Subject: Arc welding robot cell for our catalogue

Hello,

We sell welding equipment to small fabrication shops and training centres. They ask for a complete arc welding cell: a six-axis robot, a two-axis positioner for the work, the controls and the welding power source. We expect to sell 300 a year.

The work weighs up to 200 kg and measures up to 600 mm across. Its centre of gravity lies up to 100 mm above the table and 100 mm off centre, and its seams up to 300 mm above the table. The table must tip the work on edge, toward the robot or away from it, and make a full turn within 5 s. People load it by hand or hoist, so its face should be no higher than 650 mm. Our customers' clamps use M12 T-nuts to DIN 508.

The robot must carry 6 kg, with the centre of gravity within 100 mm of the flange's centre. It must reach at least 1,250 mm from its first axis to the wrist and repeat within ±0.1 mm. The torch mounts in our catalogue fit ISO 9409-1-63-4-M6. Welding is MIG/MAG at up to 350 A, with 1.2 mm wire from 300 mm spools.

Floor space is short. Parked and with its doors shut, the cell must stand on 3 x 3 m. It may weigh 1,200 kg in all, and no single lift may exceed 600 kg. The shops have 380 V three-phase sockets of 32 A. Apart from the power source, the cell may draw 4.6 kW.

Expect spatter, smoke and grinding dust. The control enclosure should meet IP54. The stop circuits must meet category 3, PL d of ISO 13849-1 and take the gate switch of the owner's fence.

Please send us a design with your reasons.

Regards,
Head of product, welding equipment

**Design reasoning**

## What the work asks of the cell

Three load cases set the sizes:

- **Work on edge.** 200 kg with its centre 290 mm from the tilt axis (190 to the table face, plus 100) gives 200 × 9.81 × 0.29 = 569 N m. The table adds 71 kg × 9.81 × 0.178 m = 124 N m, and the 100 mm offset adds 196 N m at right angles. Together: √(693² + 196²) = 720 N m.
- **Arm stretched out level,** with 6 kg at the flange.
- **350 A,** which must return to the power source without crossing a bearing.

## Getting the torch over the work

The links are 525 mm (upper arm) and √(690² + 160²) = 708 mm (elbow to wrist), so the wrist reaches 1,233 mm from the shoulder. The shoulder stands 170 mm ahead of the waist axis.

The table's centre is 1,507 mm from the waist. The torch neck is bent 26°, so the wire is upright when the wrist leans 26° outward. The nozzle is then 261 mm beyond the wrist and 429 mm below it. For a seam 300 mm above the table's centre, with 15 mm of wire showing, the wrist must be about 1,200 mm from the shoulder. The far half of the work is turned to the near side.

| Choice | Taken | Alternative | Why it loses |
|---|---|---|---|
| Shoulder height | 855 mm, on a 430 mm pedestal | Arm bolted to the floor | The same seam needs 1,440 mm of a 1,233 mm reach |
| Positioner | Cradle between two uprights | Arm overhung from one | Work, table and hub, 280 kg × 9.81 × 0.2 m = 550 N m, would bend one reducer's bearing and one upright |
| Elbow drive | Motor at the elbow | Motor low down, with a rod | Saves 4.5 kg × 9.81 × 0.525 m = 23 N m at the shoulder, but adds a linkage with its own bearings |
| Torch cable | Outside the arm | Through the wrist | The twist motor sits on the wrist's axis, in the way of a 30 mm cable |
| Wire feeder | On the elbow | On the turret | Saves 26 N m at the shoulder, but the torch cable must then cross the elbow joint too |

## Eight axes, and what each must hold

Cycloidal and strain wave reducers suit the repeatability, and their own output bearings carry the links. Every motor has a brake and an absolute encoder.

| Axis | Motor | Reducer, total ratio | Needed, N m | Rated / peak, N m |
|---|---|---|---|---|
| Waist | 2 kW | RV-50C, 97.6 | 410 to accelerate | 490 / 1,225 |
| Shoulder | 2 kW | TS 170, 125 | 436 to hold | 495 / 1,237 |
| Elbow | 1 kW | RV-25N, 81 | about 140 | 205 / 612 |
| Roll | 400 W | Size 25, 80 | 17 | 39 / 98 |
| Bend | 200 W | Size 17, 80 | 17 | 22 / 43 |
| Twist | 100 W | Size 17, 50 | 6 | 11 / 33 |
| Tilt | 2 kW | RV-80N, 171 | 720 | 784 / 1,960 |
| Turn | 2 kW | RV-42N, 105 | 196 | 412 / 1,029 |

Workings:

- Waist: about 54 kg m² × 7.6 rad/s², which is 175°/s reached in 0.4 s.
- Shoulder: an estimate from the links' masses, still to be tested.
- Elbow: (10 kg × 0.42 m + 4 × 0.76 + 6 × 0.92) × 9.81 = 125 with the forearm level. Pitched down, the 160 mm offset and the feeder raise it to about 140, an estimate still to be tested.
- Bend and roll: (6 × 0.234 + 4 × 0.07) × 9.81.
- Twist: 6 × 9.81 × 0.1.

The waist reducer is hollow for the cables, so its motor stands beside it and drives through a 24:72 gear pair. A belt does the same for the roll, and another drives the bend from a motor 200 mm back in the forearm.

Polyurethane buffers stand 3° or slightly more behind the ranges of waist, shoulder and elbow. Welded blocks stand 1° behind the tilt's.

## A low table that still tips on edge

The tilt axis is 452 mm above the floor and the table's face 642 mm. The work sets this height, not the table. On edge, 600 mm work set 100 mm off centre reaches 300 + 100 = 400 mm down, past the rim of the 690 mm table. That leaves 452 − 400 = 52 mm above the floor and 27 mm above the 25 mm bed. At the hard stop, 1° further, work 300 mm tall is still 43 mm above the floor. With the axis at 372 mm the table's rim would clear the floor, but such work would be 28 mm too low: it would strike the floor and could tear loose from its clamps.

The far end of the cradle runs in a 6014 ball bearing whose outer ring can slide, so heat and weld tolerance don't load the reducer endways. Both seats are bored in line after welding and stress relief.

## Keeping 350 A out of the bearings

Two brushes of 32 x 25 mm run on the table's bare underside: 350 A / 16 cm² = 22 A/cm². At the other end, a 16 mm laminate spacer and insulating bushes separate the torch holder from the wrist.

## Pieces, materials and processes at 300 a year

| Pieces | Material | Process | What it asks of the shape |
|---|---|---|---|
| Base, turret | Ductile iron | Sand cast, milled | Draft, 9 mm walls, cored rooms |
| Upper arm, elbow housing and cap, forearm, side covers, wrist body | Aluminium A356 | Sand cast, milled | Walls mostly 4 to 10 mm, 2 to 3 mm stock on machined faces |
| Cradle | Cast iron | Sand cast, milled | Open pocket below for the motor |
| Floor plate, pedestal, positioner frame | S235 | Cut, welded, seats machined | Stock on welded seats |
| Table | S235, 28 mm plate | Cut, faced, milled | Four T-slots open at their inner ends |
| Waist gears | 16MnCr5 | Hobbed, hardened, bores ground | |
| Trunnions, cable tube, table hub | C45 | Turned | |
| Tool flange | 42CrMo4 | Turned | |
| Pulleys, roll flange, cable sleeve, gear case, tilt adapter | 6061-T6 | Turned, pulley grooves hobbed | |
| Torch holder | 6061-T6 | Milled | |
| Screw rings | S355 | Cut | |
| Hood walls and ends, motor box, most of the cabinet | DC01 | Laser cut, bent | Weld nuts in thin sheet |

Iron suits the turret, which only turns. The links beyond it are lifted, and iron at the same walls would weigh 2.6 times as much. Steel rings 4 mm thick spread the shoulder's and elbow's output screws on the aluminium.

Motors, reducers, bearings, seals, feeder, torch, collision sensor, drives, controller and power source are bought.

## Cables that turn with the arm

Motor and encoder leads rise through a 40 mm tube in the waist. A 24 mm harness then follows the upper arm to the elbow, and four thin leads pass through the roll axis. The twist motor's leads keep a spare turn under a side cover, so the motor is plugged in before it is fitted. A 5 kVA transformer feeds eight servo drives with three-phase 220 V.

## Assembly and service

1. Weld the pedestal, face its top and anchor it.
2. Fit the waist drive to the turret and bolt both on the base. Add shoulder drive, upper arm, elbow, then the forearm with its wrist. Lift the finished arm onto the pedestal and bolt it down.
3. Weld and bore the positioner frame. Fit tilt reducer, cradle, idler, tilt motor, table and hoods.
4. Wire the cabinet, connect the units, test the stops and set the zeros.

Paired 4 mm holes at each joint take pins for zeroing. Two covers under the cradle give access to the turn motor's plugs.

## Check against the brief

- 200 kg work: met, 720 of 784 N m at tilt and 196 of 412 at turn.
- 600 mm work: met on the 690 mm table. Set 100 mm off centre and on edge, it clears the floor by 52 mm.
- Seams 300 mm up: met at the table's centre with the wire upright.
- On edge both ways: met, ±90°, for centred work and for 600 mm work set 100 mm off centre.
- Full turn: met, 360/100 + 0.4 = 4.0 s.
- Table height: met, 642 mm.
- M12 T-nuts: met, 14 mm slots.
- 6 kg payload: not met. The motors and reducers have the torque, but the brakes overload the roll bearing, as the last section says. The shoulder's estimate is to be worked out again with the larger roll reducer and tested.
- Reach: met, 1,403 mm.
- ±0.1 mm: to be tested.
- Torch flange: met, four M6 and a dowel on a 63 mm circle.
- 350 A: power source, torch and brushes are rated for it, but the 50 mm² lead to the feeder carries only about 285 A without pause, and the return lead, 14 mm thick where it passes the idler trunnion, no more. Please tell us the duty cycle: above (285/350)² = 66%, both leads must be thicker, with a trunnion grommet to suit. Heating to be tested.
- 1.2 mm wire, 300 mm spool: met, with a 1.4 mm bore in the contact tip and a hub for that spool.
- Floor: met, about 2.7 x 2.5 m.
- Mass: met by estimate, about 970 kg with the transformer. The heaviest lift is the positioner, about 303 kg, or 457 kg if arm and pedestal are moved as one.
- 380 V, 32 A: met on two sockets. The power source takes 15,000 / (√3 × 380) = 23 A, and the cabinet's breaker is rated for at most 10 + 6 = 16 A a phase. 4.6 kW: to be worked out with the axes moving together, and tested.
- IP54: to be tested; lock and filters are rated for it.
- Spatter, smoke and dust outside the cabinet: not shown. The torch cable and harness need spatter sleeves, which the model lacks, and the brushes' wear in dust is to be tested.
- Category 3, PL d, with gate socket: two-channel circuit provided; to be validated.

Trade-offs I accept:

- The outside torch cable limits twist to 110° either way.
- The shoulder has 12% in hand.
- The large castings need many chills and risers.
- Forearm screws and foot bolts need an offset torque wrench.
- Bent sheet edges must be brushed by hand before coating.

## Brakes that overload the roll bearing

I don't accept this one. Its cure is not yet in the model that follows, and it holds up the release.

The roll bearing stays under its 258 N m tilting limit only with 0.4 s ramps. When the brakes stop the arm, the waist alone slows at 12 N m × 97.6 / 54 kg m² = 21.7 rad/s², not 7.6, so the moment with all axes braking must be worked out, a larger roll reducer chosen whose bearing takes it, and the elbow housing and roll flange widened to suit; the added weight comes off the shoulder's 12%, and whether enough is left must be checked.

design.py (build123d, millimetres) builds the pieces and their assembly, and ends with product, the parts list, where each made piece names the folder of its shop programs. Its other words: bodies: what moves as one, the first standing still; joins: how the copies of a body hold; joints: a tree, each at 0 in the pose drawn; stops: copies that meet at the end of a range; couples: gears, screws, belts and cables; cables: drawn only; order: each copy with the way it comes from, and how far; show: about six seconds of the product at work; stands: false if it is held, hung or bolted down; mounted: what a wall, door or bench holds; carries: the load of its use; yearly: how many are made in a year; spec: the ratings, loads, sizes and flows of such a product; drives: what moves each axis; tools: tool points with their payload. Part 1 of 6:

FILE: design.py
"""Arc welding robot cell: six-axis arm on a pedestal, two-axis positioner, control cabinet and power source."""

import math
from bisect import bisect
from functools import cache, partial
from itertools import accumulate
from typing import NamedTuple

from build123d import *


# Axes. In the arm's own frames X points forward, Y to the motors' side and Z up.
PEDESTAL_H = 430
SHOULDER_X, SHOULDER_Z, UPPER_L, ELBOW_UP, FORE_L, FLANGE_L = 170, 425, 525, 160, 690, 134
WAIST_POSE, SHOULDER_POSE, ELBOW_POSE, BEND_POSE, TABLE_POSE = -7, 6, -6, 90, 54
POSITIONER_AT, TILT_Z = (80, -1505), 452
CABINET_AT, WELDER_AT, WELDER_TURN = (-988, -205), (1052, -75), 5

# Shop standards
STOCK, LEAD, PLAY, WIDE_PLAY, BEARING_PLAY, GLAND_HOLE = 3, 0.8, 0.04, 0.12, 0.02, 24
PITCH = {3: 0.5, 4: 0.7, 5: 0.8, 6: 1, 8: 1.25, 10: 1.5, 12: 1.75, 16: 2}
CLEAR = {3: 3.4, 4: 4.5, 5: 5.5, 6: 6.6, 8: 9, 10: 11, 12: 13.5, 16: 18}
SINK = {3: 6.5, 4: 8, 5: 10, 6: 11, 8: 15, 10: 17.5, 12: 20, 16: 33}
HEAD = {3: 5.5, 4: 7, 5: 8.5, 6: 10, 8: 13, 10: 16, 12: 18, 16: 24}
WELD_NUT = {4: (9, 3.5, 6, 0.55), 8: (14, 6.5, 10.5, 0.9)}  # DIN 929: across flats, height, hole and height of the centring collar
MOTOR_CORD, MOTOR_LEAD = 1.5, 2.1  # a motor's O-ring lies in the lead-in of its seat, squeezed 18%
PORT_D, PORT_PITCH, PORT_TAP = 8, 1, 14  # grease ports
BLEND, NECK_BLEND = 4, 14  # inside corners of castings
FIXTURE_D = 8  # holes by which large pieces are screwed to a machine's table
FACED = 1.5  # what is milled off a welded plate where something seats on it
BREAK = 0.5  # chamfer on cut edges that a hand meets
ZERO_D, ZERO_DEEP, ZERO_SPOT = 4, 6, 10  # reamed holes by which the axes are zeroed, and a spot face where the wall slopes
KEYS = {8: (3, 1.2), 14: (5, 2), 19: (6, 2.5), 22: (8, 3)}  # DIN 6885: width, height above the shaft


class Motor(NamedTuple):
    """AC servo motor with brake and encoder, by its IEC flange. The flange face is z = 0, the shaft points to +z."""
    size: float
    pilot: float
    pilot_h: float
    circle: float
    screw: int
    flange: float
    shaft: int
    shaft_l: float
    stator: float
    brake: float
    encoder: float
    plug: float


class Reducer(NamedTuple):
    """Cycloidal or strain wave unit with its own output bearing. The flange's seat is z = 0, the output lies toward +z."""
    flange: float
    body: float
    carrier: float
    pilot_l: float
    flange_t: float
    face: float
    ring: tuple  # circle, count and thread of the case's screws
    out: tuple  # the same for the output
    bore: float


LARGE_MOTOR = Motor(130, 110, 6, 145, 8, 12, 22, 55, 150, 45, 35, 26)
ELBOW_MOTOR = Motor(100, 95, 5, 115, 8, 10, 19, 45, 140, 50, 35, 22)
ROLL_MOTOR = Motor(60, 50, 3, 70, 5, 7, 14, 30, 85, 35, 25, 11)
BEND_MOTOR = Motor(60, 50, 3, 70, 5, 7, 14, 30, 55, 32, 23, 11)
TWIST_MOTOR = Motor(40, 30, 2.5, 46, 4, 5, 8, 25, 50, 28, 22, 9)
# The reducers have their makers' outside diameters and ratings
RV50C = Reducer(222, 188, 150, 25, 20, 52, (208, 8, 8), (120, 9, 10), 70)
TS170 = Reducer(170, 145, 128, 26, 16, 36, (158, 12, 6), (90, 9, 10), 26)
RV42N = Reducer(159, 131, 118, 26, 16, 36, (144, 12, 6), (84, 6, 10), 26)
RV25N = Reducer(133, 110, 94, 24, 16, 36, (121, 12, 5), (68, 9, 8), 22)
RV80N = Reducer(189, 160, 140, 13, 18, 40, (174, 12, 8), (104, 6, 12), 26)
WAVE25 = Reducer(110, 86, 72, 20, 8, 26, (98, 8, 4), (58, 6, 5), 44)
WAVE17 = Reducer(79, 62, 40, 4, 8, 28, (71, 6, 4), (27, 6, 5), 18)
SPIGOT = 3  # how far an output flange enters its link
ORING_CORD, ORING_AT = 2, 8

# Hard stops, 3 degrees past the ends of the main axes' ranges. A buffer stands at a radius from its axis and an angle round it
BUFFER_D, BUFFER_L, BUFFER_BOSS, BUFFER_WALL = 32, 36, 40, 23
WAIST_STOP, SHOULDER_STOP, ELBOW_STOP = (160, 60), (135, 258.5), (100, 75)
SHOULDER_DOG, ELBOW_DOG = (-146, -80, 15, 43), (106, -12.5, 70, -139, -107)  # cast lugs: a rectangle; a radius, two angles from upright and two sides
TILT_DOG, TILT_STOP, TILT_STOP_Y, TILT_STOP_T, TILT_OVERRUN = (-201, -170, 22, 118), (62, 24, 70), 98, 20, 1  # the cradle's lug; length, tip and root of a welded block

# Floor plate and pedestal
FLOOR_X, FLOOR_Y, FLOOR_T, FLOOR_R = (-560, 755), (-770, 610), 12, 70
POST_W, POST_T, TOP_W, TOP_T, TOP_PLATE = 530, 8, 600, 20, 22

# Base
FOOT_W, FOOT_T, FOOT_BOLTS, RELIEF_W, RELIEF_H = 410, 22, 350, 170, 7
DRUM_R, DRUM_H, IRON_WALL = 195, 150, 9
BOX_X, BOX_W, BOX_H, BOX_WINDOW, BOX_Z, PLUG_T = -305, 260, 130, (200, 90), 66, 4
DECK_Z, DECK_T, DECK_BORE, DRAIN_CIRCLE = 103, 19, 62, 300
FOOT_HOLES = [(x, y) for x in (-130, 130) for y in (-188, 188)]
FOOT_DOWELS, FOOT_DOWEL_L = FOOT_HOLES[::3], 30

# Turret
WAIST_SEAT, RIM_Z, TURRET_TOP, TURRET_R, TURRET_ROOF, DECK_EDGE = 152, 182, 265, 186, 16, 34
BARREL_R, SEAT_Y, MOUTH_Y, SKIRT_Y, SHOULDER_MOTOR_Y, MOTOR_WALL = 96, -142, 88, 135, 0, 18
FRONT_LEAN, BACK_LEAN, CREASE_Z, CHIN, POCKET_Z, POCKET_WALL = 16, 10, 255, (140, 172), 280, 9
GEAR_ROOM_R, GEAR_MODULE, PINION_TEETH, WHEEL_TEETH, GEAR_W, GEAR_Z, WAIST_MOTOR_TURN = 126, 2, 24, 72, 20, 188, 207.5
GEAR_CENTRES = GEAR_MODULE * (PINION_TEETH + WHEEL_TEETH) / 2
PINION_WAY, WAIST_SEAT_DEEP, WAIST_SEAT_BOSS = 58, 7, 130  # the motor's seat has a floor, which keeps the gear room shut
TUBE_D, TUBE_BORE, TUBE_L = 45, 40, 180
TURRET_VENTS = [(x, side * y) for x, y in ((48, 157), (-160, 30)) for side in (-1, 1)]
LUG_AT = (86, -201, 215)
SPOOL_PAD_X, SPOOL_PAD_Y, SPOOL_PAD_Z = -55, 184, (204, 238)

# Upper arm: along the arm, back, front, outer side, inner side, fullness, parting
ARM_IN, ARM_OUT, ARM_PART, ARM_WALL, ARM_WEB = -145, -254, -185, 8, 14
ARM_ROWS = [(-100, -100, 100, -248, -150, (5, 3.0), ARM_PART), (15, -99, 99, -250, -150, (5, 3.2), ARM_PART), (105, -78, 90, -250, -150, (5, 3.6), ARM_PART),
            (220, -88, 72, -248, -150, (5, 3.6), ARM_PART), (345, -82, 70, -248, -150, (5, 3.6), ARM_PART), (430, -68, 72, -248, -150, (5, 3.2), ARM_PART),
            (510, -79, 79, -250, -150, (5, 2.6), ARM_PART), (605, -80, 80, -250, -150, (5, 2.6), ARM_PART)]
ARM_HUBS = [(0, TS170, 94, 112), (UPPER_L, RV25N, 76, 86)]  # place, reducer, hub radius, access hole
ARM_POST = 18  # two posts in each hub tie the rim of the access hole to the web, and feed it as it freezes
SCREW_RING_T, SCREW_RING_W = 4, (18, 15)  # steel rings spread the output screws' load on the aluminium
HARNESS_D, CLIP_EYE, CLIP_Z, CLIP_T, CAP_RIM, CAP_T = 24, (34, 0, 34), (170, 340), 4, 12, 2

# Elbow housing and its cap. Roll housing: along the forearm, bottom, top, far side, near side; neck: height, back, front, far side, near side; cap: backward along the forearm, far side, near side, top, bottom; each then fullness, parting
ELBOW_R, ELBOW_MOTOR_Y, ROLL_BACK, ROLL_SEAT, FEEDER_PAD, GLAND_X, GLAND_Y = 78, 22, 25, 112, 242, 66, -82
ROLL_ROWS = [(ROLL_BACK - STOCK, -76, 76, -76, 106, 2.7, 0), (60, -77, 77, -77, 101, 2.5, 0), (92, -75, 75, -75, 82, 2.1, 0), (ROLL_SEAT + STOCK, -68, 68, -68, 68, 2, 0)]
NECK_ROWS = [(5, -45, 70, -128, 15, 4.5, 0), (45, -10, 84, -118, 17, 4.5, 0), (85, 30, 98, -90, 24, 4, 0), (140, 36, 104, -52, 42, 3, 0)]
CAP_ROWS = [(4, -58, 102, -58, 62, 3.6, 0), (45, -54, 100, -52, 61, 3.8, 0), (100, -48, 99, -44, 59, 4, 0), (215, -42, 97, -38, 56, 4, 0)]
CAP_FLANGE, COVER_WALL = 8, 4

# HTD 5M belt drives of the roll and bend axes
BELT_PITCH, BELT_W, BELT_T, SMALL_TEETH, ROLL_TEETH, PITCH_LINE = 5, 9, 1.7, 20, 32, 0.57
GROOVE_R, GROOVE_DEEP, GROOVE_FLARE, GROOVE_TIP = 1.6, 2.2, 8, 0.5  # ISO 13050 H5M
ROLL_CENTRES, BEND_CENTRES, PULLEY_W, PULLEY_RIM, PLATE_T, ROLL_STUB, ROLL_HOLLOW, ROLL_PULLEY_L = 59.2, 200, 12, 2, 6, 38, 29, 52

# Forearm, from the wrist centre: along, two sides, bottom, top, fullness
ROOT_X, ROOT_R, ROOT_T, ROOT_PILOT, ROOT_CIRCLE, ROOT_NECK = -540, 62, 10, 76, 106, 95
FORE_ROWS = [(-535, -44, 44, -44, 44, 2), (-500, -45, 45, -46, 46, 2), (-450, -54, 54, -53, 53, 2.6), (-390, -65, 65, -57, 57, 3.2),
             (-250, -68, 68, -57, 57, 3.6), (-165, -68, 68, -55, 55, 3.6), (-100, -66, 66, -52, 52, 3.6)]
CHEEK_IN, CHEEK_OUT, CHEEK_R, PAD_BACK, CROTCH, FORE_WALL = 54, 72, 48, -420, -124, 7
COVER_ROWS = [(PAD_BACK + 1, -47, 47, -17, 13, 4.5, -2), (-360, -47, 47, -19, 15, 4.5, -2), (-240, -47, 47, -29, 25, 5, -2), (-10, -47, 47, -29, 25, 5, -2), (47, -47, 47, -29, 25, 5, -2)]
COVER_SPOTS, COVER_SEAT = [(x, z) for x in (-370, -280, -165, -55) for z in (-39, 39)], 7
BEND_SEAT, BEND_MOTOR_Y, BEND_POCKET, BEND_WINDOW = -70, -60, (-270, -142, 33), (-247, -166, 31)

# Wrist and torch
WRIST_R, WRIST_HALF, WRIST_BOTTOM, CASE_D, CASE_L, CASE_PILOT, CASE_CIRCLE, TWIST_MOTOR_Z = 50, 52, -52, 102, 40, 76, 89, -65
WRIST_BEARING, IDLER_BEARING = (50, 65, 7), (70, 110, 20)  # 6810 and 6014
WRIST_PIN_PILOT, IDLER_PIN_PILOT = 37, 44
IDLER_SET, IDLER_FLOAT, WRIST_FLOAT = 0.8, 2, 1  # the idler trunnion is centred in its bearing before it is tightened; both outer rings slide in their seats
TOOL_D, TOOL_PILOT, TOOL_RECESS, TOOL_CIRCLE = 100, 80, 40, 63  # ISO 9409-1-63-4-M6
SENSOR_D, SENSOR_H, SPACER_D, SPACER_H = 130, 32, 96, 16
BUSH_D, BUSH_RIM, WASHER_T = 8, 2, 1.6  # bushes and spacer of laminate keep the welding current out of the wrist
DOWEL_D, DOWEL_L, DOWEL_IN, TORCH_KEY = 6, 14, 8, (6, 2.5)  # dowels locate the spacer on both faces, and a key clocks the torch
TORCH_X, TORCH_SEAT, HOLDER_W, HOLDER_BAR, HOLDER_H, CLAMP_H, CLAMP_NOSE, SLIT, TORCH_BEND = 108, 38, 60, 24, 130, 44, 34, 2, 26
FEEDER_X, BRACKET_T, SPOOL_ARM_T, SPINDLE_AT, GUIDE_AT = -20, 4, 8, (-203, 284), (-335, 396)

# Positioner, from the crossing of its axes
BED_T, BED_X, BED_Y, BED_WAIST, PAD_L = 25, (-388, 355), 322, 196, 132
BED_HOLES = [(x, y) for x in (-180, 180) for y in (-90, 90)]
GAP_X, LEFT_X, RIGHT_X, FRAME_LEAN, ARCH_R, CHEEK_T, OUTER_T, SKIN_T, SILL_H, SILL_R = 240, -385, 330, 5, 122, 25, 8, 6, 62, 85
CHEEK_HOLES = [(x, z) for x in (-90, 90) for z in (70, 240)]  # for the welding and milling fixtures
HOOD_T, HOOD_INSET, HOOD_BOTTOM, HOOD_SCREWS, SCREW_INSET, CROWN_SCREWS = 2, 27, 38, (72, 245, 418), 15, (55, 125)
RIGHT_HOOD_L, LEFT_HOOD_L, LEFT_HOOD_LOW, HOOD_SLOPE = 92, 305, 100, (272, 188)
CRADLE_X, CRADLE_Y, CRADLE_TOP, CRADLE_BOTTOM, CRADLE_END, TURN_MOTOR_Z = 110, 122, 45, -75, 232, -35
TABLE_D, TABLE_T, TABLE_PLATE, TABLE_UNDER, TABLE_BORE, TABLE_SINK, HUB_D = 690, 25, 28, 165, 40, 15, 130
TABLE_RINGS, RING_W = (300, 480), 3  # 90 degree vee grooves by which round work is centred
CRADLE_HOLES, CRADLE_VENTS, TABLE_DOWELS = [(-140, 0), (180, 0)], [(x, y) for x in (-75, 75) for y in (-85, 85)], 240
SLOT_W, SLOT_DEEP, TEE_W, TEE_H, SLOT_START, SLOT_END, SLOT_MOUTH = 14, 18, 24, 9, 85, 305, 28  # T-slots for M12 nuts, DIN 508, which go in at the inner end
MOTOR_BOX, BRUSH_CASE, BRUSH_X = (104, 97, 200), (113, 217, -170, 140), 165  # half sizes and depth; sides, bottom, top
BOX_COVER, BOX_COVER_SCREWS, BOX_OPENING = (196, 184), (140, 160), (116, 136)
BRUSH_SIZE, BRUSH_PITCH = (32, 25), 38  # two brushes of 8 cm2 carry 22 A a cm2
ADAPTER_D, ADAPTER_L, ADAPTER_PILOT, JACK_Y, ANCHOR_Y = 172, 55, 126, 266, 285

# Control cabinet and power source
CAB_W, CAB_D, CAB_TOP, CAB_FEET, CAB_T, LID_T, STILE_W, DOOR_D, LIP = 780, 590, 1064, 60, 2, 4, 108, 24, 26
STRIP_W, STRIP_H, STRIP_Z, HINGE_Z, LOCK_AT = 100, 480, 816, (200, 958), (-236, 668)
STRIP_KEYS = (178, 108, 56, 5, -43, -112, -178)  # main switch, stop, two lamps, key, mode knob, pendant socket
RACK_Y, RACK_T, TAB_T, FAN_T, DRIVE_PITCH, DRIVE_ROWS = 250, 4, 4, 38, 130, (470, 720)
JAMB_W, JAMB_GAP, CAM_REACH, KNUCKLE = 20, 2, 42, 6
RIM_INSET, RIM_R, GASKET_W, GASKET_T, GASKET_SQUEEZE = 16, 14, 16, 6, 2  # a rim round the doorway presses the door's gasket
FILTER_W, FILTER_T, FILTER_FLANGE, FAN_HOLE, FAN_SCREWS = 148, 22, 3, 114, 105
TRANSFORMER_STUDS, TRANSFORMER_FOOT = (330, 110), 4
CAM_Z = -DOOR_D - JAMB_GAP - CAB_T - 0.05
WELDER_W, WELDER_L, WELDER_FEET, WELDER_EAVE, WELDER_TOP, WELDER_ROOF = 425, 640, 25, 296, 438, 340


def on(origin, way="+Z"):
    """A place whose z points along one of the frame's axes."""
    z = [(1 if way[0] == "+" else -1) * (way[1] == axis) for axis in "XYZ"]
    return Plane(origin, x_dir=(0, 1, 0) if way[1] == "X" else (1, 0, 0), z_dir=z).location


def up(z):
    return Pos(0, 0, z)


def ring(circle, count, start=0):
    return [(circle / 2 * math.cos(a), circle / 2 * math.sin(a)) for a in (math.radians(start + 360 * k / count) for k in range(count))]


def polar(r, angle):
    return ring(2 * r, 1, angle)[0]


def corners(dx, dy):
    return [(x, y) for x in (-dx / 2, dx / 2) for y in (-dy / 2, dy / 2)]


FLIP, HERE = Rot(180, 0, 0), Location()
TOP, BOTTOM = (0, 0, 1), (0, 0, -1)

# Frames of the links
BASE = up(PEDESTAL_H) * Rot(0, 0, -90)
TURRET = BASE * Rot(0, 0, WAIST_POSE)
UPPER = TURRET * Pos(SHOULDER_X, 0, SHOULDER_Z) * Rot(0, SHOULDER_POSE, 0)
ELBOW = UPPER * up(UPPER_L) * Rot(0, ELBOW_POSE, 0)
WRIST = ELBOW * Pos(FORE_L, 0, ELBOW_UP)
FRAME = Pos(*POSITIONER_AT, 0)
CRADLE = FRAME * up(TILT_Z)
TABLE = CRADLE * up(TABLE_UNDER) * Rot(0, 0, TABLE_POSE)
CABINET = Pos(*CABINET_AT, 0)
WELDER = Pos(*WELDER_AT, 0) * Rot(0, 0, WELDER_TURN)

# Places of the reducers and their motors
J1 = TURRET * on((0, 0, WAIST_SEAT), "-Z")
J2 = TURRET * on((SHOULDER_X, SEAT_Y, SHOULDER_Z), "-Y")
J3 = ELBOW * on((0, SEAT_Y, 0), "-Y")
J4 = ELBOW * on((ROLL_SEAT, 0, ELBOW_UP), "+X")
J5 = WRIST * on((0, BEND_SEAT, 0), "+Y")
J6 = WRIST * on((0, 0, WRIST_BOTTOM - CASE_L), "-Z")
J7 = CRADLE * on((-GAP_X - FACED, 0, 0), "+X")
J8 = CRADLE * up(CRADLE_TOP)
J1_OUT, J2_OUT, J3_OUT, J8_OUT = J1 * Rot(0, 0, WAIST_POSE), UPPER * on((0, SEAT_Y, 0), "-Y"), UPPER * on((0, SEAT_Y, UPPER_L), "-Y"), J8 * Rot(0, 0, TABLE_POSE)
SEAT_T = CHEEK_T - 2 * FACED
GAPS = {"shoulder": SHOULDER_MOTOR_Y - SEAT_Y, "elbow": ELBOW_MOTOR_Y - SEAT_Y, "twist": TWIST_MOTOR_Z - WRIST_BOTTOM + CASE_L, "tilt": SEAT_T + ADAPTER_L, "turn": CRADLE_TOP - TURN_MOTOR_Z}
M1 = TURRET * Rot(0, 0, WAIST_MOTOR_TURN) * on((GEAR_CENTRES, 0, TURRET_TOP), "-Z")
M2 = J2 * up(-GAPS["shoulder"]) * Rot(0, 0, 90)
M3 = J3 * up(-GAPS["elbow"])
M4 = ELBOW * on((ROLL_BACK - PLATE_T, ROLL_CENTRES, ELBOW_UP), "+X") * Rot(0, 0, 90)
M5 = WRIST * on((-BEND_CENTRES, BEND_MOTOR_Y, 0), "-Y") * Rot(0, 0, 90)
M6 = J6 * up(-GAPS["twist"]) * Rot(0, 0, 180)
M7 = J7 * up(-GAPS["tilt"]) * Rot(0, 0, 180)
M8 = J8 * up(-GAPS["turn"]) * Rot(0, 0, -90)

# Places of the smaller pieces
PLUG_PLATE = BASE * on((BOX_X, 0, BOX_Z), "-X")
WAIST_GEAR = TURRET * up(GEAR_Z)
WAIST_PINION = M1 * up(TURRET_TOP - GEAR_Z) * FLIP * Rot(0, 0, 180)
HUB_CAPS = [UPPER * on((0, ARM_OUT, z), "-Y") for z, *_ in ARM_HUBS]
CLIPS = [UPPER * on((0, ARM_OUT, z), "-Y") for z in CLIP_Z]
LUG_CLIP, BUNDLE_CLAMP = TURRET * on(LUG_AT, "-Y") * Rot(0, 0, 90), TURRET * up(TURRET_TOP)
ELBOW_GLAND, ELBOW_OUTLET = ELBOW * on((GLAND_X, GLAND_Y, ELBOW_UP), "-Y"), ELBOW * on((GLAND_X, 0, ELBOW_UP - 20), "+Y")
OUTLET_BUSH = ELBOW_OUTLET * up(84)
ELBOW_CAP = ELBOW * Pos(ROLL_BACK, 0, ELBOW_UP) * Rot(0, 180, 0)
ROLL_FLANGE = J4 * up(WAVE25.face)
ROLL_FLANGE_T = FORE_L + ROOT_X - ROLL_SEAT - WAVE25.face
ROLL_PULLEY = ELBOW * on((ROLL_BACK + 9, 0, ELBOW_UP), "+X")
SMALL_PULLEYS = [M4 * up(PLATE_T + 9 - PULLEY_RIM), M5 * up(BEND_MOTOR.shaft_l) * Rot(0, 180, 0), J5 * up(-WAVE17.pilot_l - 1) * Rot(0, 180, 0)]
SIDE_COVERS = [WRIST * on((0, CHEEK_OUT, 0), "+Y"), WRIST * on((0, -CHEEK_OUT, 0), "-Y")]
WRIST_PIN, WRIST_PIN_L = WRIST * on((0, WRIST_HALF, 0), "+Y"), CHEEK_OUT - WRIST_HALF
GEAR_CASE = WRIST * on((0, 0, WRIST_BOTTOM), "-Z")
TOOL = WRIST * on((0, 0, -FLANGE_L), "-Z")
HOLDER = WRIST * up(-FLANGE_L - SENSOR_H - SPACER_H)
CLAMP = HOLDER * Pos(TORCH_X, 0, -HOLDER_H)
FEEDER_BRACKET = ELBOW * up(FEEDER_PAD)
FEEDER = FEEDER_BRACKET * Pos(FEEDER_X, 0, BRACKET_T)
SPOOL_ARM = TURRET * on((0, SPOOL_PAD_Y + SPOOL_ARM_T, 0), "-Y")
ADAPTER = J7 * up(-SEAT_T) * FLIP
IDLER_PIN, IDLER_PIN_L = CRADLE * on((CRADLE_END, 0, 0), "+X"), GAP_X + CHEEK_T - CRADLE_END + 3
TABLE_HUB, TABLE_HUB_L = J8_OUT * up(RV42N.face), TABLE_UNDER - CRADLE_TOP - RV42N.face
DRIVE_CHEEK, IDLER_CHEEK = FRAME * on((-GAP_X - CHEEK_T, 0, 0), "+X"), FRAME * on((GAP_X, 0, 0), "+X")
RIGHT_END, LEFT_END = FRAME * on((RIGHT_X, 0, 0), "+X"), FRAME * Rot(0, 0, 180) * on((-LEFT_X, 0, 0), "+X")
BANDS = [FRAME * on((LEFT_X, 0, 0), "+X"), IDLER_CHEEK]
TILT_STOP_Z = -(TILT_DOG[2] + TILT_DOG[3] * math.sin(math.radians(TILT_OVERRUN)))
TILT_STOPS = [CRADLE * on((-GAP_X, y, TILT_STOP_Z), "-Y") for y in (-TILT_STOP_Y, TILT_STOP_Y + TILT_STOP_T)]
BUFFERS = {"Base": BASE * Pos(*polar(*WAIST_STOP), DECK_Z), "Turret": TURRET * Rot(0, 0, 180) * Pos(*polar(*WAIST_STOP), WAIST_SEAT) * FLIP, "Shoulder": J2 * Pos(*polar(*SHOULDER_STOP)),
           "Elbow": UPPER * on((0, ARM_IN, UPPER_L), "+Y") * Pos(*polar(*ELBOW_STOP))}
SCREW_RINGS = [J2_OUT * up(TS170.face + ARM_WEB), J3_OUT * up(RV25N.face + ARM_WEB)]
BASE_DOWELS = [BASE * Pos(x, y, -FOOT_DOWEL_L / 2) for x, y in FOOT_DOWELS]
SPACER_DOWELS = [HOLDER * Pos(x, y, SPACER_H - DOWEL_IN) for x, y in ring(80, 2, 20)] + [HOLDER * Pos(x, y, DOWEL_IN) * FLIP for x, y in ring(50, 2)]
BED_PADS = (BED_X[0] + PAD_L / 2, BED_X[1] - PAD_L / 2)


def arch_half(z, inset=0):
    """Half the width of the positioner's uprights at this height."""
    return (ARCH_R - inset) / math.cos(math.radians(FRAME_LEAN)) + (TILT_Z - z) * math.tan(math.radians(FRAME_LEAN))


def flank(z, side=1, inset=0):
    """A place on an upright's sloping side, in the frame of its band: z points out of the side, y up the slope."""
    return Pos(side * arch_half(z, inset), z) * Rot(0, 0, side * FRAME_LEAN) * Rot(0, side * 90, 0)


BAND_FOOT = BED_T + SKIN_T * math.sin(math.radians(FRAME_LEAN))
SILLS = [FRAME * on((0, 0, 0), "+X") * flank(BAND_FOOT, side) * up(-SKIN_T) for side in (-1, 1)]
FRAME_SOCKETS = [BANDS[0] * up(40) * flank(90), BANDS[1] * up(54) * flank(150), BANDS[1] * up(54) * flank(80)]
HOOD_SPOTS = [(side * arch_half(z, SCREW_INSET), z) for side in (-1, 1) for z in HOOD_SCREWS]
CROWN_SPOTS = [(x, TILT_Z + z) for x, z in (polar(ARCH_R - SCREW_INSET, angle) for angle in CROWN_SCREWS)]
TURN_BOX = CRADLE * up(CRADLE_BOTTOM)
BOX_HALVES = [TURN_BOX * Rot(0, 0, turn) for turn in (0, 180)]
BOX_COVERS = [half * on((0, -MOTOR_BOX[1], -MOTOR_BOX[2] / 2), "-Y") for half in BOX_HALVES]
BOX_SIDES = [TURN_BOX * on((x, 0, 0), "+X") for x in (-MOTOR_BOX[0], MOTOR_BOX[0] - 2)]
BRUSH = CRADLE * Pos(BRUSH_X, 3 - CRADLE_Y, TABLE_UNDER)
BRUSHES = [BRUSH * Pos(side * BRUSH_PITCH / 2, 23) for side in (-1, 1)]
CAB_FRONT, CAB_LOW, CAB_HIGH = -CAB_D / 2, CAB_FEET + LID_T, CAB_TOP - LID_T
CAB_CORNERS = corners(CAB_W - 110, CAB_D - 110)
STRIP = CABINET * on(((STILE_W - CAB_W) / 2, CAB_FRONT, STRIP_Z), "-Y")
KEYS_AT = [STRIP * Pos(0, y, CAB_T) for y in STRIP_KEYS]
LOCK = CABINET * on((LOCK_AT[0], CAB_FRONT, LOCK_AT[1]), "-Y")
HINGES = [CABINET * on((CAB_W / 2, CAB_FRONT + DOOR_D + 1, z), "+X") for z in HINGE_Z]
CAB_BACK = CABINET * on((0, CAB_D / 2 - CAB_T, 0), "-Y")
RACK = CABINET * on((0, RACK_Y, 0), "-Y")
DRIVE_SPOTS = [((k - 1.5) * DRIVE_PITCH, z) for z in DRIVE_ROWS for k in range(4)]
TERMINAL_ROW, GEAR_ROW, TOP_ROW, SIDE_ROW, GLAND_ROW = 178, 285, 945, 275, 110
# The gear on the mounting plate: width, height and depth of its case, and the place of each copy
GEAR = {
    "Servo drive": ((84, 164, 180), [Pos(*spot) for spot in DRIVE_SPOTS]),
    "Controller": ((260, 124, 110), [Pos(-130, TOP_ROW)]),
    "Power supply": ((86, 124, 128), [Pos(195, TOP_ROW)]),
    "Contactor": ((54, 84, 96), [Pos(x, GEAR_ROW) for x in (-62, 2)]),
    "Breaker": ((72, 84, 70), [Pos(-210, GEAR_ROW)]),
    "Mains filter": ((60, 84, 60), [Pos(-132, GEAR_ROW)]),
    "Braking resistor": ((60, 84, 40), [Pos(250, GEAR_ROW)]),
    "Safety controller": ((45, 84, 120), [Pos(SIDE_ROW, DRIVE_ROWS[0])]),
    "Fuse block": ((50, 84, 70), [Pos(SIDE_ROW, DRIVE_ROWS[1])]),
    "Terminal strip": ((44, 164, 46), [Pos(x, TERMINAL_ROW) * Rot(0, 0, 90) for x in (-150, 70)]),
}
FAN_AT, OUTLETS_AT = (76, TOP_ROW), [(-250, 150), (250, 150)]
FILTERS = [CAB_BACK * Pos(*spot) * FLIP for spot in (FAN_AT, *OUTLETS_AT)]
TRANSFORMER = CABINET * Pos(120, -150, CAB_LOW)
*CAB_GLANDS, GATE_SOCKET = [CAB_BACK * Pos(x, GLAND_ROW) * FLIP for x in range(-150, 151, 50)]
PLUGS = [PLUG_PLATE * Pos(x, 0, PLUG_T) for x in (-66, -14)]
BATTERY_SIZE, STOP_SIZE, BOARD_T, BOARD_EDGE, STANDOFF, CELL_PEGS = (70, 64), (140, 100), 1.6, 4, 8, [(-23.25, -4), (23.25, -16)]
BATTERY_HOLES, STOP_HOLES = (corners(w - 2 * BOARD_EDGE, h - 2 * BOARD_EDGE) for w, h in (BATTERY_SIZE, STOP_SIZE))
STOP_HOLES += [(0, y) for _, y in STOP_HOLES[:2]]
BATTERY_BOARD, STOP_BOARD = PLUG_PLATE * Pos(56, 0) * FLIP * up(STANDOFF), RACK * Pos(120, GEAR_ROW, STANDOFF)
# The stop board's keyed plugs: the place of the first pole, and the turn
STOP_TERMINALS = {"Supply": (-46, 42, 180), "Brakes": (22, 42, 180), "Arc": (52, 42, 180), "Contactor 1": (-55, -42, 0), "Contactor 2": (-27, -42, 0), "STO": (10, -42, 0), "Safety": (35, -42, 0)}
RACK_BATTERY = RACK * Pos(SIDE_ROW, sum(DRIVE_ROWS) / 2, STANDOFF) * Rot(0, 0, 90)
STANDOFFS = [board * Pos(x, y, -STANDOFF) for board, holes in ((BATTERY_BOARD, BATTERY_HOLES), (STOP_BOARD, STOP_HOLES), (RACK_BATTERY, BATTERY_HOLES)) for x, y in holes]
PENDANT = CABINET * Pos(222, -70, CAB_TOP)
PEDESTAL_WALLS = [Rot(0, 0, 90 * k) * on((0, POST_T - POST_W / 2, 0), "-Y") for k in range(4)]
SPOOL_HUB, WIRE_GUIDE = (SPOOL_ARM * Pos(*spot) * FLIP for spot in (SPINDLE_AT, GUIDE_AT))
ROLL_BELT = ROLL_PULLEY * up((PULLEY_W - BELT_W) / 2)
BEND_BELT = WRIST * on((0, BEND_MOTOR_Y - 18, 0), "-Y") * Rot(0, 0, 180)
WRIST_RINGS, IDLER_RINGS = WRIST_PIN * up(WRIST_PIN_L - 3 - WRIST_BEARING[2]), IDLER_PIN * up(IDLER_PIN_L - 3 - IDLER_BEARING[2])
# Split grommets grip the leads where they leave a hollow axis: bore, ends, and each lead's place and diameter
GROMMETS = {"Roll": (22, -3, 9, [(x, y, d) for x, d in ((-3, 4.5), (3, 4)) for y in (-3, 3)]), "Bend": (26, -3, 5, [(0, -3, 4), (0, 3, 4)]), "Tilt": (32, -24, -8, [(0, -7, 14), (5, 6, 8), (-5, 6, 6)])}
TOOL_DOWEL = TOOL * Pos(*polar(TOOL_CIRCLE / 2, 45), -DOWEL_IN)
EARTH_STUDS = [RACK * Pos(-280, 330), STRIP * Pos(0, -205) * FLIP, CAB_BACK * Pos(-25, GLAND_ROW + 50) * FLIP, PLUG_PLATE * Pos(56, 0, PLUG_T), BANDS[0] * up(100) * flank(90)]
DOOR_STUD = CABINET * on((330, CAB_FRONT + CAB_T, 300), "+Y")
MAINS_PLUGS = [on((-1150, 500, 32), "-X"), on((1000, 520, 32), "-X")]


def radial(axis, r, angle, z):
    """A place on a cylinder about a place's z, looking out of it."""
    return axis * Rot(0, 0, angle) * on((r, 0, z), "+X")


# Each gear room has a port to fill it and one to vent it: the place on the outer face, and the wall
TURRET_PORTS = [(TURRET * Pos(x, y, TURRET_TOP), TURRET_ROOF) for x, y in ((5, -100), (-30, 100))] + [(radial(J2, BARREL_R - 1.4, angle, -70), 10) for angle in (90, -10)]
ELBOW_PORTS = [(radial(J3, ELBOW_R - 1.7, angle, -70), 12) for angle in (180, 270)]
TILT_PORTS = [(radial(ADAPTER, ADAPTER_D / 2, angle, 25), (ADAPTER_D - LARGE_MOTOR.pilot) / 2) for angle in (112.5, 292.5)]
TURN_PORTS = [(radial(CRADLE, 83, 90, z), 32) for z in (-22, 5)]

# Each axis has a hole on either side of its joint: the piece, the place on its face and the depth. A gauge with two pins drops into the arm's pairs
# with the waist straight ahead, the upper arm upright, the forearm level and the torch down; a long pin passes the positioner's with the table level and square.
ROLL_ZERO = radial(J4, 69, 180, -7)
ZERO_HOLES = {
    "Base": [(radial(BASE, DRUM_R - 1, 270, DRUM_H - 10), IRON_WALL)],
    "Turret": [(radial(TURRET, DRUM_R, 270, WAIST_SEAT + 10), ZERO_DEEP), (radial(J2, BARREL_R - 1, 180, -10), ZERO_DEEP)],
    "Upper arm": [(radial(J2_OUT, 100, 180, 43), ZERO_DEEP), (radial(J3_OUT, 80, 180, 43), ZERO_DEEP)],
    "Elbow housing": [(radial(J3, ELBOW_R - 3, 180, -10), ZERO_DEEP), (ROLL_ZERO, ZERO_DEEP)],
    "Roll flange": [(radial(ROLL_FLANGE, ROOT_R, 180, ROLL_FLANGE_T / 2), ZERO_DEEP)],
    "Forearm": [(WRIST * on((CHEEK_R, CHEEK_OUT - 9, 0), "+X"), ZERO_DEEP)],
    "Wrist body": [(WRIST * on((WRIST_R - 1, 30, 0), "+X"), ZERO_DEEP)],
    "Gear case": [(radial(GEAR_CASE, CASE_D / 2, 180, CASE_L - 8), ZERO_DEEP)],
    "Tool flange": [(radial(TOOL, TOOL_D / 2, 180, -9), ZERO_DEEP)],
    "Drive cheek": [(CRADLE * on((-GAP_X, 0, 106), "+X"), 2 * ZERO_DEEP)],
    "Cradle": [(CRADLE * on((TILT_DOG[1], 0, 106), "+X"), TILT_DOG[1] - TILT_DOG[0] + 1), (CRADLE * Pos(*polar(100, 30), CRADLE_TOP), ZERO_DEEP)],
    "Table": [(TABLE * Pos(*polar(100, 30), TABLE_T), TABLE_T + 1)],
}


class Screws(NamedTuple):
    """A set of screws. Their heads bear on the seat, and they pass the grip before their thread begins."""
    body: str
    d: int
    length: float
    grip: float
    seat: Location
    spots: list
    kind: str = "ISO4762"


def case_screws(body, unit, place, length):
    return Screws(body, unit.ring[2], length, unit.flange_t, place * up(unit.flange_t), ring(*unit.ring[:2], 180 / unit.ring[1]))


def output_screws(body, unit, place, web, length):
    return Screws(body, unit.out[2], length, web, place * up(unit.face + web), ring(*unit.out[:2]))


def motor_screws(body, motor, place, length):
    return Screws(body, motor.screw, length, motor.flange, place * up(-motor.flange) * FLIP, ring(motor.circle, 4, 45))


def buffer_screw(body, name):
    return Screws(body, 12, 55, BUFFER_L, BUFFERS[name] * up(BUFFER_L), [(0, 0)])


def gear_screws(*names):
    """Two for each unit on the mounting plate, through its tabs."""
    spots = [(at * Pos(0, side * (GEAR[name][0][1] / 2 + 10))).position for name in names for at in GEAR[name][1] for side in (-1, 1)]
    return Screws("ground", 4, 8, TAB_T, RACK * up(TAB_T), [(round(p.X, 3), round(p.Y, 3)) for p in spots])


def set_screw(body, d, length, place, shaft, z):
    """A set screw that bears on a shaft from +x."""
    return Screws(body, d, length, 0, place * on((shaft / 2 + length, 0, z), "+X"), [(0, 0)], "ISO4026")


# All screws are set in thread locker, which also seals those that open into a gear room.
# Those on the cycloidal reducers and the buffers are of grade 12.9, and their heads bear on iron or steel; the others are tightened as 8.8.
SCREWS = {
    "Foot bolt": Screws("ground", 16, 40, FOOT_T - 2, BASE * up(FOOT_T - 2), corners(FOOT_BOLTS, FOOT_BOLTS)),
    "Plug plate screw": Screws("ground", 5, 12, PLUG_T, PLUG_PLATE * up(PLUG_T), corners(224, 102), "ISO7380"),
    "Waist output screw": output_screws("ground", RV50C, J1_OUT, DECK_T - SPIGOT, 35),
    "Waist case screw": case_screws("turret", RV50C, J1, 35),
    "Waist motor screw": motor_screws("turret", LARGE_MOTOR, M1, 25),
    "Waist gear screw": Screws("waist input", 5, 20, 12, WAIST_GEAR * up(12), ring(74, 6)),
    "Waist pinion screw": set_screw("waist rotor", 6, 8, WAIST_PINION, LARGE_MOTOR.shaft, 44),
    "Shoulder case screw": case_screws("turret", TS170, J2, 30),
    "Shoulder motor screw": motor_screws("turret", LARGE_MOTOR, M2, 25),
    "Bundle clamp screw": Screws("turret", 5, 8, 2, BUNDLE_CLAMP * up(2), [(0, 38)]),
    "Lug clip screw": Screws("turret", 6, 14, CLIP_T, LUG_CLIP * up(CLIP_T), [(0, 0)]),
    "Spool arm screw": Screws("turret", 10, 20, SPOOL_ARM_T, SPOOL_ARM * FLIP, [(SPOOL_PAD_X, -z) for z in SPOOL_PAD_Z]),
    "Spindle screw": Screws("turret", 12, 30, SPOOL_ARM_T, SPOOL_ARM * up(SPOOL_ARM_T), [SPINDLE_AT]),
    "Wire guide screw": Screws("turret", 8, 20, SPOOL_ARM_T, SPOOL_ARM * up(SPOOL_ARM_T), [GUIDE_AT]),
    "Shoulder output screw": output_screws("upper arm", TS170, J2_OUT, ARM_WEB + SCREW_RING_T, 35),
    "Elbow output screw": output_screws("upper arm", RV25N, J3_OUT, ARM_WEB + SCREW_RING_T, 35),
    "Base buffer screw": buffer_screw("ground", "Base"),
    "Turret buffer screw": buffer_screw("turret", "Turret"),
    "Shoulder buffer screw": buffer_screw("turret", "Shoulder"),
    "Elbow buffer screw": buffer_screw("upper arm", "Elbow"),
    "Shoulder cap screw": Screws("upper arm", 4, 8, CAP_T, HUB_CAPS[0] * up(CAP_T), ring(ARM_HUBS[0][3] + CAP_RIM, 4, 45), "ISO7380"),
    "Elbow hub screw": Screws("upper arm", 4, 8, CAP_T, HUB_CAPS[1] * up(CAP_T), ring(ARM_HUBS[1][3] + CAP_RIM, 4, 45), "ISO7380"),
    "Conduit clip screw": Screws("upper arm", 6, 14, CLIP_T, UPPER * on((0, ARM_OUT - CLIP_T, 0), "-Y"), [(0, z) for z in CLIP_Z]),
    "Elbow case screw": case_screws("elbow", RV25N, J3, 30),
    "Elbow motor screw": motor_screws("elbow", ELBOW_MOTOR, M3, 25),
    "Harness socket screw": Screws("elbow", 4, 10, 3, ELBOW_GLAND * up(3), corners(34, 34)),
    "Roll case screw": case_screws("elbow", WAVE25, J4, 16),
    "Roll motor screw": motor_screws("elbow", ROLL_MOTOR, M4, 12),
    "Roll plate screw": Screws("elbow", 5, 16, PLATE_T, M4 * FLIP, [(x, y) for x in (-42, 42) for y in (-12, -30)]),
    "Elbow cap screw": Screws("elbow", 4, 16, CAP_FLANGE, ELBOW_CAP * on((CAP_FLANGE, 0, 0), "+X"), [(20, -67), (20, 67), (-60, -36), (-60, 36)]),
    "Feeder bracket screw": Screws("elbow", 6, 14, BRACKET_T, FEEDER_BRACKET * Pos(68, 0, BRACKET_T), corners(36, 50)),
    "Feeder screw": Screws("elbow", 6, 14, BRACKET_T, FEEDER_BRACKET * Pos(FEEDER_X - 50, 0, 0) * FLIP, corners(110, 44)),
    "Roll pulley screw": set_screw("roll input", 4, 6, ROLL_PULLEY, ROLL_STUB, ROLL_PULLEY_L - 8),
    "Roll pinion screw": set_screw("roll rotor", 3, 5, SMALL_PULLEYS[0], 14, 8),
    "Roll output screw": output_screws("forearm", WAVE25, J4, 7, 16),
    "Forearm screw": Screws("forearm", 5, 20, ROOT_T, WRIST * on((ROOT_X + ROOT_T, 0, 0), "+X"), ring(ROOT_CIRCLE, 12, 15)),
    "Bend case screw": Screws("forearm", 4, 14, WAVE17.flange_t, J5 * FLIP, ring(*WAVE17.ring[:2], 30)),
    "Bend motor screw": motor_screws("forearm", BEND_MOTOR, M5, 12),
    "Bend plate screw": Screws("forearm", 4, 12, PLATE_T, M5 * up(PLATE_T), [(-20, 57), (20, 57), (0, -44)]),
    "Near cover screw": Screws("forearm", 4, 14, COVER_SEAT, SIDE_COVERS[0] * up(COVER_SEAT), COVER_SPOTS),
    "Far cover screw": Screws("forearm", 4, 14, COVER_SEAT, SIDE_COVERS[1] * up(COVER_SEAT), COVER_SPOTS),
    "Bend pinion screw": set_screw("bend rotor", 3, 5, SMALL_PULLEYS[1], 14, 8),
    "Bend pulley screw": set_screw("bend input", 3, 5, SMALL_PULLEYS[2], 14, 8),
    "Bend output screw": output_screws("wrist", WAVE17, J5, 9, 16),
    "Wrist pin screw": Screws("wrist", 3, 25, WRIST_PIN_L, WRIST_PIN * up(WRIST_PIN_L), ring(43, 4, 45)),
    "Gear case screw": Screws("wrist", 4, 40, 32, GEAR_CASE * up(32), ring(CASE_CIRCLE, 4, 45)),
    "Twist motor screw": motor_screws("wrist", TWIST_MOTOR, M6, 12),
    "Twist case screw": case_screws("wrist", WAVE17, J6, 16),
    "Twist output screw": output_screws("tool", WAVE17, J6, 8, 16),
    "Collision mount screw": Screws("tool", 6, 30, 20, TOOL * up(20), ring(TOOL_CIRCLE, 4)),
    "Torch holder screw": Screws("tool", 6, 55, WASHER_T + BUSH_RIM + HOLDER_BAR + SPACER_H, HOLDER * up(-HOLDER_BAR - BUSH_RIM - WASHER_T) * FLIP, corners(44, 44)),
    "Torch clamp screw": Screws("tool", 6, 35, 22 + SLIT / 2, CLAMP * on((CLAMP_NOSE - 8, 22, CLAMP_H / 2), "+Y"), [(0, -11), (0, 11)]),
    "Shoulder input screw": set_screw("shoulder rotor", 5, 8, M2, LARGE_MOTOR.shaft, 30),
    "Elbow input screw": set_screw("elbow rotor", 5, 8, M3, ELBOW_MOTOR.shaft, 30),
    "Twist input screw": set_screw("twist rotor", 3, 4, M6, TWIST_MOTOR.shaft, 12),
    "Tilt input screw": set_screw("tilt rotor", 5, 8, M7, LARGE_MOTOR.shaft, 30),
    "Turn input screw": set_screw("turn rotor", 5, 8, M8, LARGE_MOTOR.shaft, 30),
    "Power plug screw": Screws("ground", 4, 8, 4, PLUGS[0] * up(4), corners(32, 83)),
    "Signal plug screw": Screws("ground", 4, 8, 4, PLUGS[1] * up(4), corners(32, 83)),
    "Battery board screw": Screws("ground", 3, 6, BOARD_T, BATTERY_BOARD * up(BOARD_T), BATTERY_HOLES, "ISO7380"),
    "Lifting hole plug": Screws("ground", 12, 16, 0, up(PEDESTAL_H), corners(TOP_W - 110, TOP_W - 110), "ISO4017"),
    "Jack screw": Screws("ground", 12, 70, 70 - BED_T, FRAME * up(70), [(x - math.copysign(22, x), y) for x in BED_PADS for y in (-JACK_Y, JACK_Y)], "ISO4017"),
    "Earth screw": Screws("ground", 8, 14, SKIN_T, BANDS[0] * up(55) * flank(90, -1), [(0, 0)], "ISO4017"),
    "Tilt case screw": case_screws("ground", RV80N, J7, 35),
    "Tilt adapter screw": Screws("ground", 8, 55, ADAPTER_L - 8, ADAPTER * up(ADAPTER_L - 8), ring(LARGE_MOTOR.circle, 4)),
    "Tilt motor screw": motor_screws("ground", LARGE_MOTOR, M7, 25),
    "Left hood screw": Screws("ground", 6, 10, HOOD_T, LEFT_END * up(HOOD_T), HOOD_SPOTS, "ISO7380"),
    "Right hood screw": Screws("ground", 6, 10, HOOD_T, RIGHT_END * up(HOOD_T), HOOD_SPOTS, "ISO7380"),
    "Left crown screw": Screws("ground", 6, 12, 2 * HOOD_T, LEFT_END * up(2 * HOOD_T), CROWN_SPOTS, "ISO7380"),
    "Right crown screw": Screws("ground", 6, 12, 2 * HOOD_T, RIGHT_END * up(2 * HOOD_T), CROWN_SPOTS, "ISO7380"),
    "Tilt output screw": Screws("cradle", 12, 65, RV80N.face + RV80N.pilot_l - 6, J7 * up(6 - RV80N.pilot_l) * FLIP, ring(*RV80N.out[:2])),
    "Idler pin screw": Screws("cradle", 6, 50, IDLER_PIN_L, IDLER_PIN * up(IDLER_PIN_L), ring(57, 4, 30)),
    "Turn case screw": case_screws("cradle", RV42N, J8, 30),
    "Turn motor screw": motor_screws("cradle", LARGE_MOTOR, M8, 25),
    "Motor box screw": Screws("cradle", 5, 12, 2, TURN_BOX * up(-2) * FLIP, corners(164, 224)),
    "Front cover screw": Screws("cradle", 4, 8, 4, BOX_COVERS[0] * up(2), corners(*BOX_COVER_SCREWS)),
    "Back cover screw": Screws("cradle", 4, 8, 4, BOX_COVERS[1] * up(2), corners(*BOX_COVER_SCREWS)),
    "Brush case screw": Screws("cradle", 6, 14, 3, CRADLE * on((BRUSH_CASE[0] + 3, -82, -10), "+X"), [(0, -30), (0, 30)]),
    "Brush holder screw": Screws("cradle", 6, 10, 3, BRUSH * on((0, -3, -55), "-Y"), [(0, -18), (0, 18)], "ISO7380"),
    "Table screw": output_screws("table", RV42N, J8_OUT, TABLE_HUB_L + TABLE_T - TABLE_SINK, 110),
    "Strip screw": Screws("ground", 4, 8, 2 * CAB_T, STRIP * up(CAB_T), corners(STRIP_W - 30, STRIP_H - 24), "ISO7380"),
    "Door hinge screw": Screws("door", 4, 10, 3 + CAB_T, HINGES[0] * up(3), [(-12, z - HINGE_Z[0] + y) for z in HINGE_Z for y in (-16, 16)], "ISO7380"),
    "Side hinge screw": Screws("ground", 4, 10, 3 + CAB_T, HINGES[0] * up(3), [(14, z - HINGE_Z[0] + y) for z in HINGE_Z for y in (-16, 16)], "ISO7380"),
    "Lock screw": Screws("door", 4, 8, CAB_T, LOCK * up(-CAB_T) * FLIP, [(0, -38), (0, 38)]),
    "Lock cam screw": Screws("lock handle", 6, 10, 1.5, LOCK * up(CAM_Z - 3) * FLIP, [(0, 0)]),
    "Servo drive screw": gear_screws("Servo drive"),
    "Controller screw": gear_screws("Controller"),
    "Supply screw": gear_screws("Power supply"),
    "Switchgear screw": gear_screws("Contactor", "Breaker", "Mains filter", "Braking resistor", "Safety controller", "Fuse block", "Terminal strip"),
    "Stop board screw": Screws("ground", 3, 6, BOARD_T, STOP_BOARD * up(BOARD_T), STOP_HOLES, "ISO7380"),
    "Rack battery screw": Screws("ground", 3, 6, BOARD_T, RACK_BATTERY * up(BOARD_T), BATTERY_HOLES, "ISO7380"),
    "Fan screw": Screws("ground", 4, 12, FILTER_FLANGE + CAB_T, FILTERS[0] * up(FILTER_FLANGE), corners(FAN_SCREWS, FAN_SCREWS), "ISO7380"),
    "Outlet screw": Screws("ground", 4, 10, FILTER_FLANGE + CAB_T, CAB_BACK * FLIP * up(FILTER_FLANGE), [(x + dx, dy - z) for x, z in OUTLETS_AT for dx, dy in corners(FAN_SCREWS, FAN_SCREWS)], "ISO7380"),
}


def behind(name):
    """The places of the weld nuts that take a set of screws."""
    s = SCREWS[name]
    return [s.seat * Pos(x, y, -s.grip) * FLIP for x, y in s.spots]


HOLDER_SEATS = [SCREWS["Torch holder screw"].seat * Pos(x, y, -WASHER_T) for x, y in SCREWS["Torch holder screw"].spots]
FLOOR_STUDS = [TRANSFORMER * Pos(*spot) for spot in corners(*TRANSFORMER_STUDS)]
LID_NUTS = [CABINET * at * Pos(*spot) for at in (up(CAB_LOW), up(CAB_HIGH) * FLIP) for spot in CAB_CORNERS]


# Flowing bodies, lofted through rows of sections

def section(x, y0, y1, z0, z1, n, mid, slope, side):
    """The outline across X at x: y0 to y1 wide at height mid, z0 to z1 high. n: 2 an ellipse, 3 full, 6 nearly square; (above, below) if they differ. Both halves lean in from mid by slope, the draft."""
    y, half, edges = (y0 + y1) / 2, (y1 - y0) / 2, []
    for high, power in zip((z1 - mid, z0 - mid), n if isinstance(n, tuple) else (n, n)):
        if abs(high) < 1e-6:
            edges.append(Edge.make_line((x, y1, mid), (x, y0, mid)))
            continue
        lean = min(slope * abs(high), 0.6 * half)
        turns = [k * math.pi / 400 for k in range(401)]
        rise = [abs(math.sin(t)) ** (2 / power) if 0 < k < 400 else 0 for k, t in enumerate(turns)]
        fine = [Vector(x, y + (half - lean * r) * math.copysign(abs(math.cos(t)) ** (2 / power), math.cos(t)), mid + high * r) for t, r in zip(turns, rise)]
        run = [0, *accumulate((b - a).length for a, b in zip(fine, fine[1:]))]
        spots = [(bisect(run, s := run[-1] * k / 12) - 1, s) for k in range(1, 12)]
        points = [fine[0], *(fine[i] + (fine[i + 1] - fine[i]) * ((s - run[i]) / (run[i + 1] - run[i])) for i, s in spots), fine[-1]]
        ways = [Vector(0, -lean, way * high).normalized() * (run[-1] / 12) for way in (1, -1)]
        edges.append(Edge.make_spline(points, ways, parameters=list(range(13)), scale=False))
    return Wire([edges[side < 0], Edge.make_line((x, y0, mid), (x, y1, mid))] if side else edges)

def rounded(s, depth, how):
    """Rows that close the end s over depth: a "dome", a barrel about "y" or "z" (which narrows at its tip, for draft), or "flat" with an edge of that radius."""
    x, y0, y1, z0, z1, n, mid = s
    y, out = (y0 + y1) / 2, []
    for f in (0.12, 0.2, 0.3, 0.4, 0.5, 0.6, 0.7, 0.8, 0.87, 0.93, 0.97, 0.99, 1):
        fy, fz = {"dome": (f, f), "y": (1, f), "z": (f, 1 - (1 - f) ** 4 * 1.3), "flat": (1, 1)}[how]
        edge = abs(depth) * (1 - f) * (how == "flat")
        out.append((x + depth * (1 - math.sqrt(1 - f * f)), y + (y0 - y) * fy + edge, y + (y1 - y) * fy - edge, mid + (z0 - mid) * fz + edge, mid + (z1 - mid) * fz - edge, n, mid))
    return out


def even(rows):
    """Rows at even steps, on curves that pass through the given ones and never overshoot them: a loft through uneven sections bulges."""
    flat = [(*r[:5], *(r[5] if isinstance(r[5], tuple) else (r[5], r[5])), r[6]) for r in rows]
    steps = [math.hypot(b[0] - a[0], max(abs(v - u) for u, v in zip(a[1:5], b[1:5]))) for a, b in zip(flat, flat[1:])]
    rates = [[(v - u) / h for u, v in zip(a, b)] for a, b, h in zip(flat, flat[1:], steps)]
    slopes = [rates[0], *([2 * p * q / (p + q) if p * q > 0 else 0 for p, q in zip(a, b)] for a, b in zip(rates, rates[1:])), rates[-1]]
    out, count = [], min(max(round(sum(steps) / 25), 12), 32)
    for i in range(count):
        s, k = i * sum(steps) / (count - 1), 0
        while k < len(steps) - 1 and s > steps[k]:
            s, k = s - steps[k], k + 1
        t, h = s / steps[k], steps[k]
        r = [(1 + 2 * t) * (1 - t) ** 2 * a + t * (1 - t) ** 2 * h * p + t * t * (3 - 2 * t) * b + t * t * (t - 1) * h * q for a, b, p, q in zip(flat[k], flat[k + 1], slopes[k], slopes[k + 1])]
        out.append((*r[:5], (r[5], r[6]), r[7]))
    return out


def laid(rows, wall, start, end, past):
    rows = [(*r[:5], r[5] if len(r) > 5 else 2.5, r[6] if len(r) > 6 else (r[3] + r[4]) / 2) for r in rows]
    if wall:
        slope = lambda k, i: (rows[min(k + 1, len(rows) - 1)][i] - rows[max(k - 1, 0)][i]) / (rows[min(k + 1, len(rows) - 1)][0] - rows[max(k - 1, 0)][0])
        rows = [(r[0], *(r[i] + wall * math.hypot(1, slope(k, i)) * (1 if i % 2 else -1) for i in range(1, 5)), *r[5:]) for k, r in enumerate(rows)]
    for way, how in ((1, start), (-1, end)):
        first, rest = (rows[0], rows[1:]) if way > 0 else (rows[-1], rows[-2::-1])
        first = (first[0] + way * (wall if how else -past * bool(wall)), *first[1:])
        rows = ((rounded(first, way * max(how[0] - wall, 1), how[1]) if how else [first]) + rest)[::way]
    return even(rows)


def body(rows, wall=0.0, start=None, end=None, side=0, past=1.0, draft=1.5, at=Plane.XY):
    """A smooth solid along X through rows (x, y0, y1, z0, z1, n, mid); n and mid may be left off; mid = z0 (a flat bottom) is for solid bodies with square or dome ends only.
    start, end: (depth, "dome", "y", "z" or "flat") closes that end inside the first or last x, round or with an edge radius, and the next row lies further in than depth; None cuts it square and leaves it open.
    With wall: the room inside, which runs past an open end. side: 1 or -1 gives only what lies above or below mid; a room then reaches 1 past it, so that a half shell is the one less the other. at: where X, Y and Z lie."""
    rows = [(*r[:6], r[6] - side * bool(wall)) for r in laid(rows, wall, start, end, past)]
    near = [(rows[max(k - 1, 0)], rows[min(k + 1, len(rows) - 1)]) for k in range(len(rows))]
    steep = [min(math.hypot(1, max(abs(b[1] - a[1]), abs(b[2] - a[2])) / (b[0] - a[0])), 4) for a, b in near]
    return Solid.make_loft([at * section(*r, math.tan(math.radians(draft)) * s, side) for r, s in zip(rows, steep)])
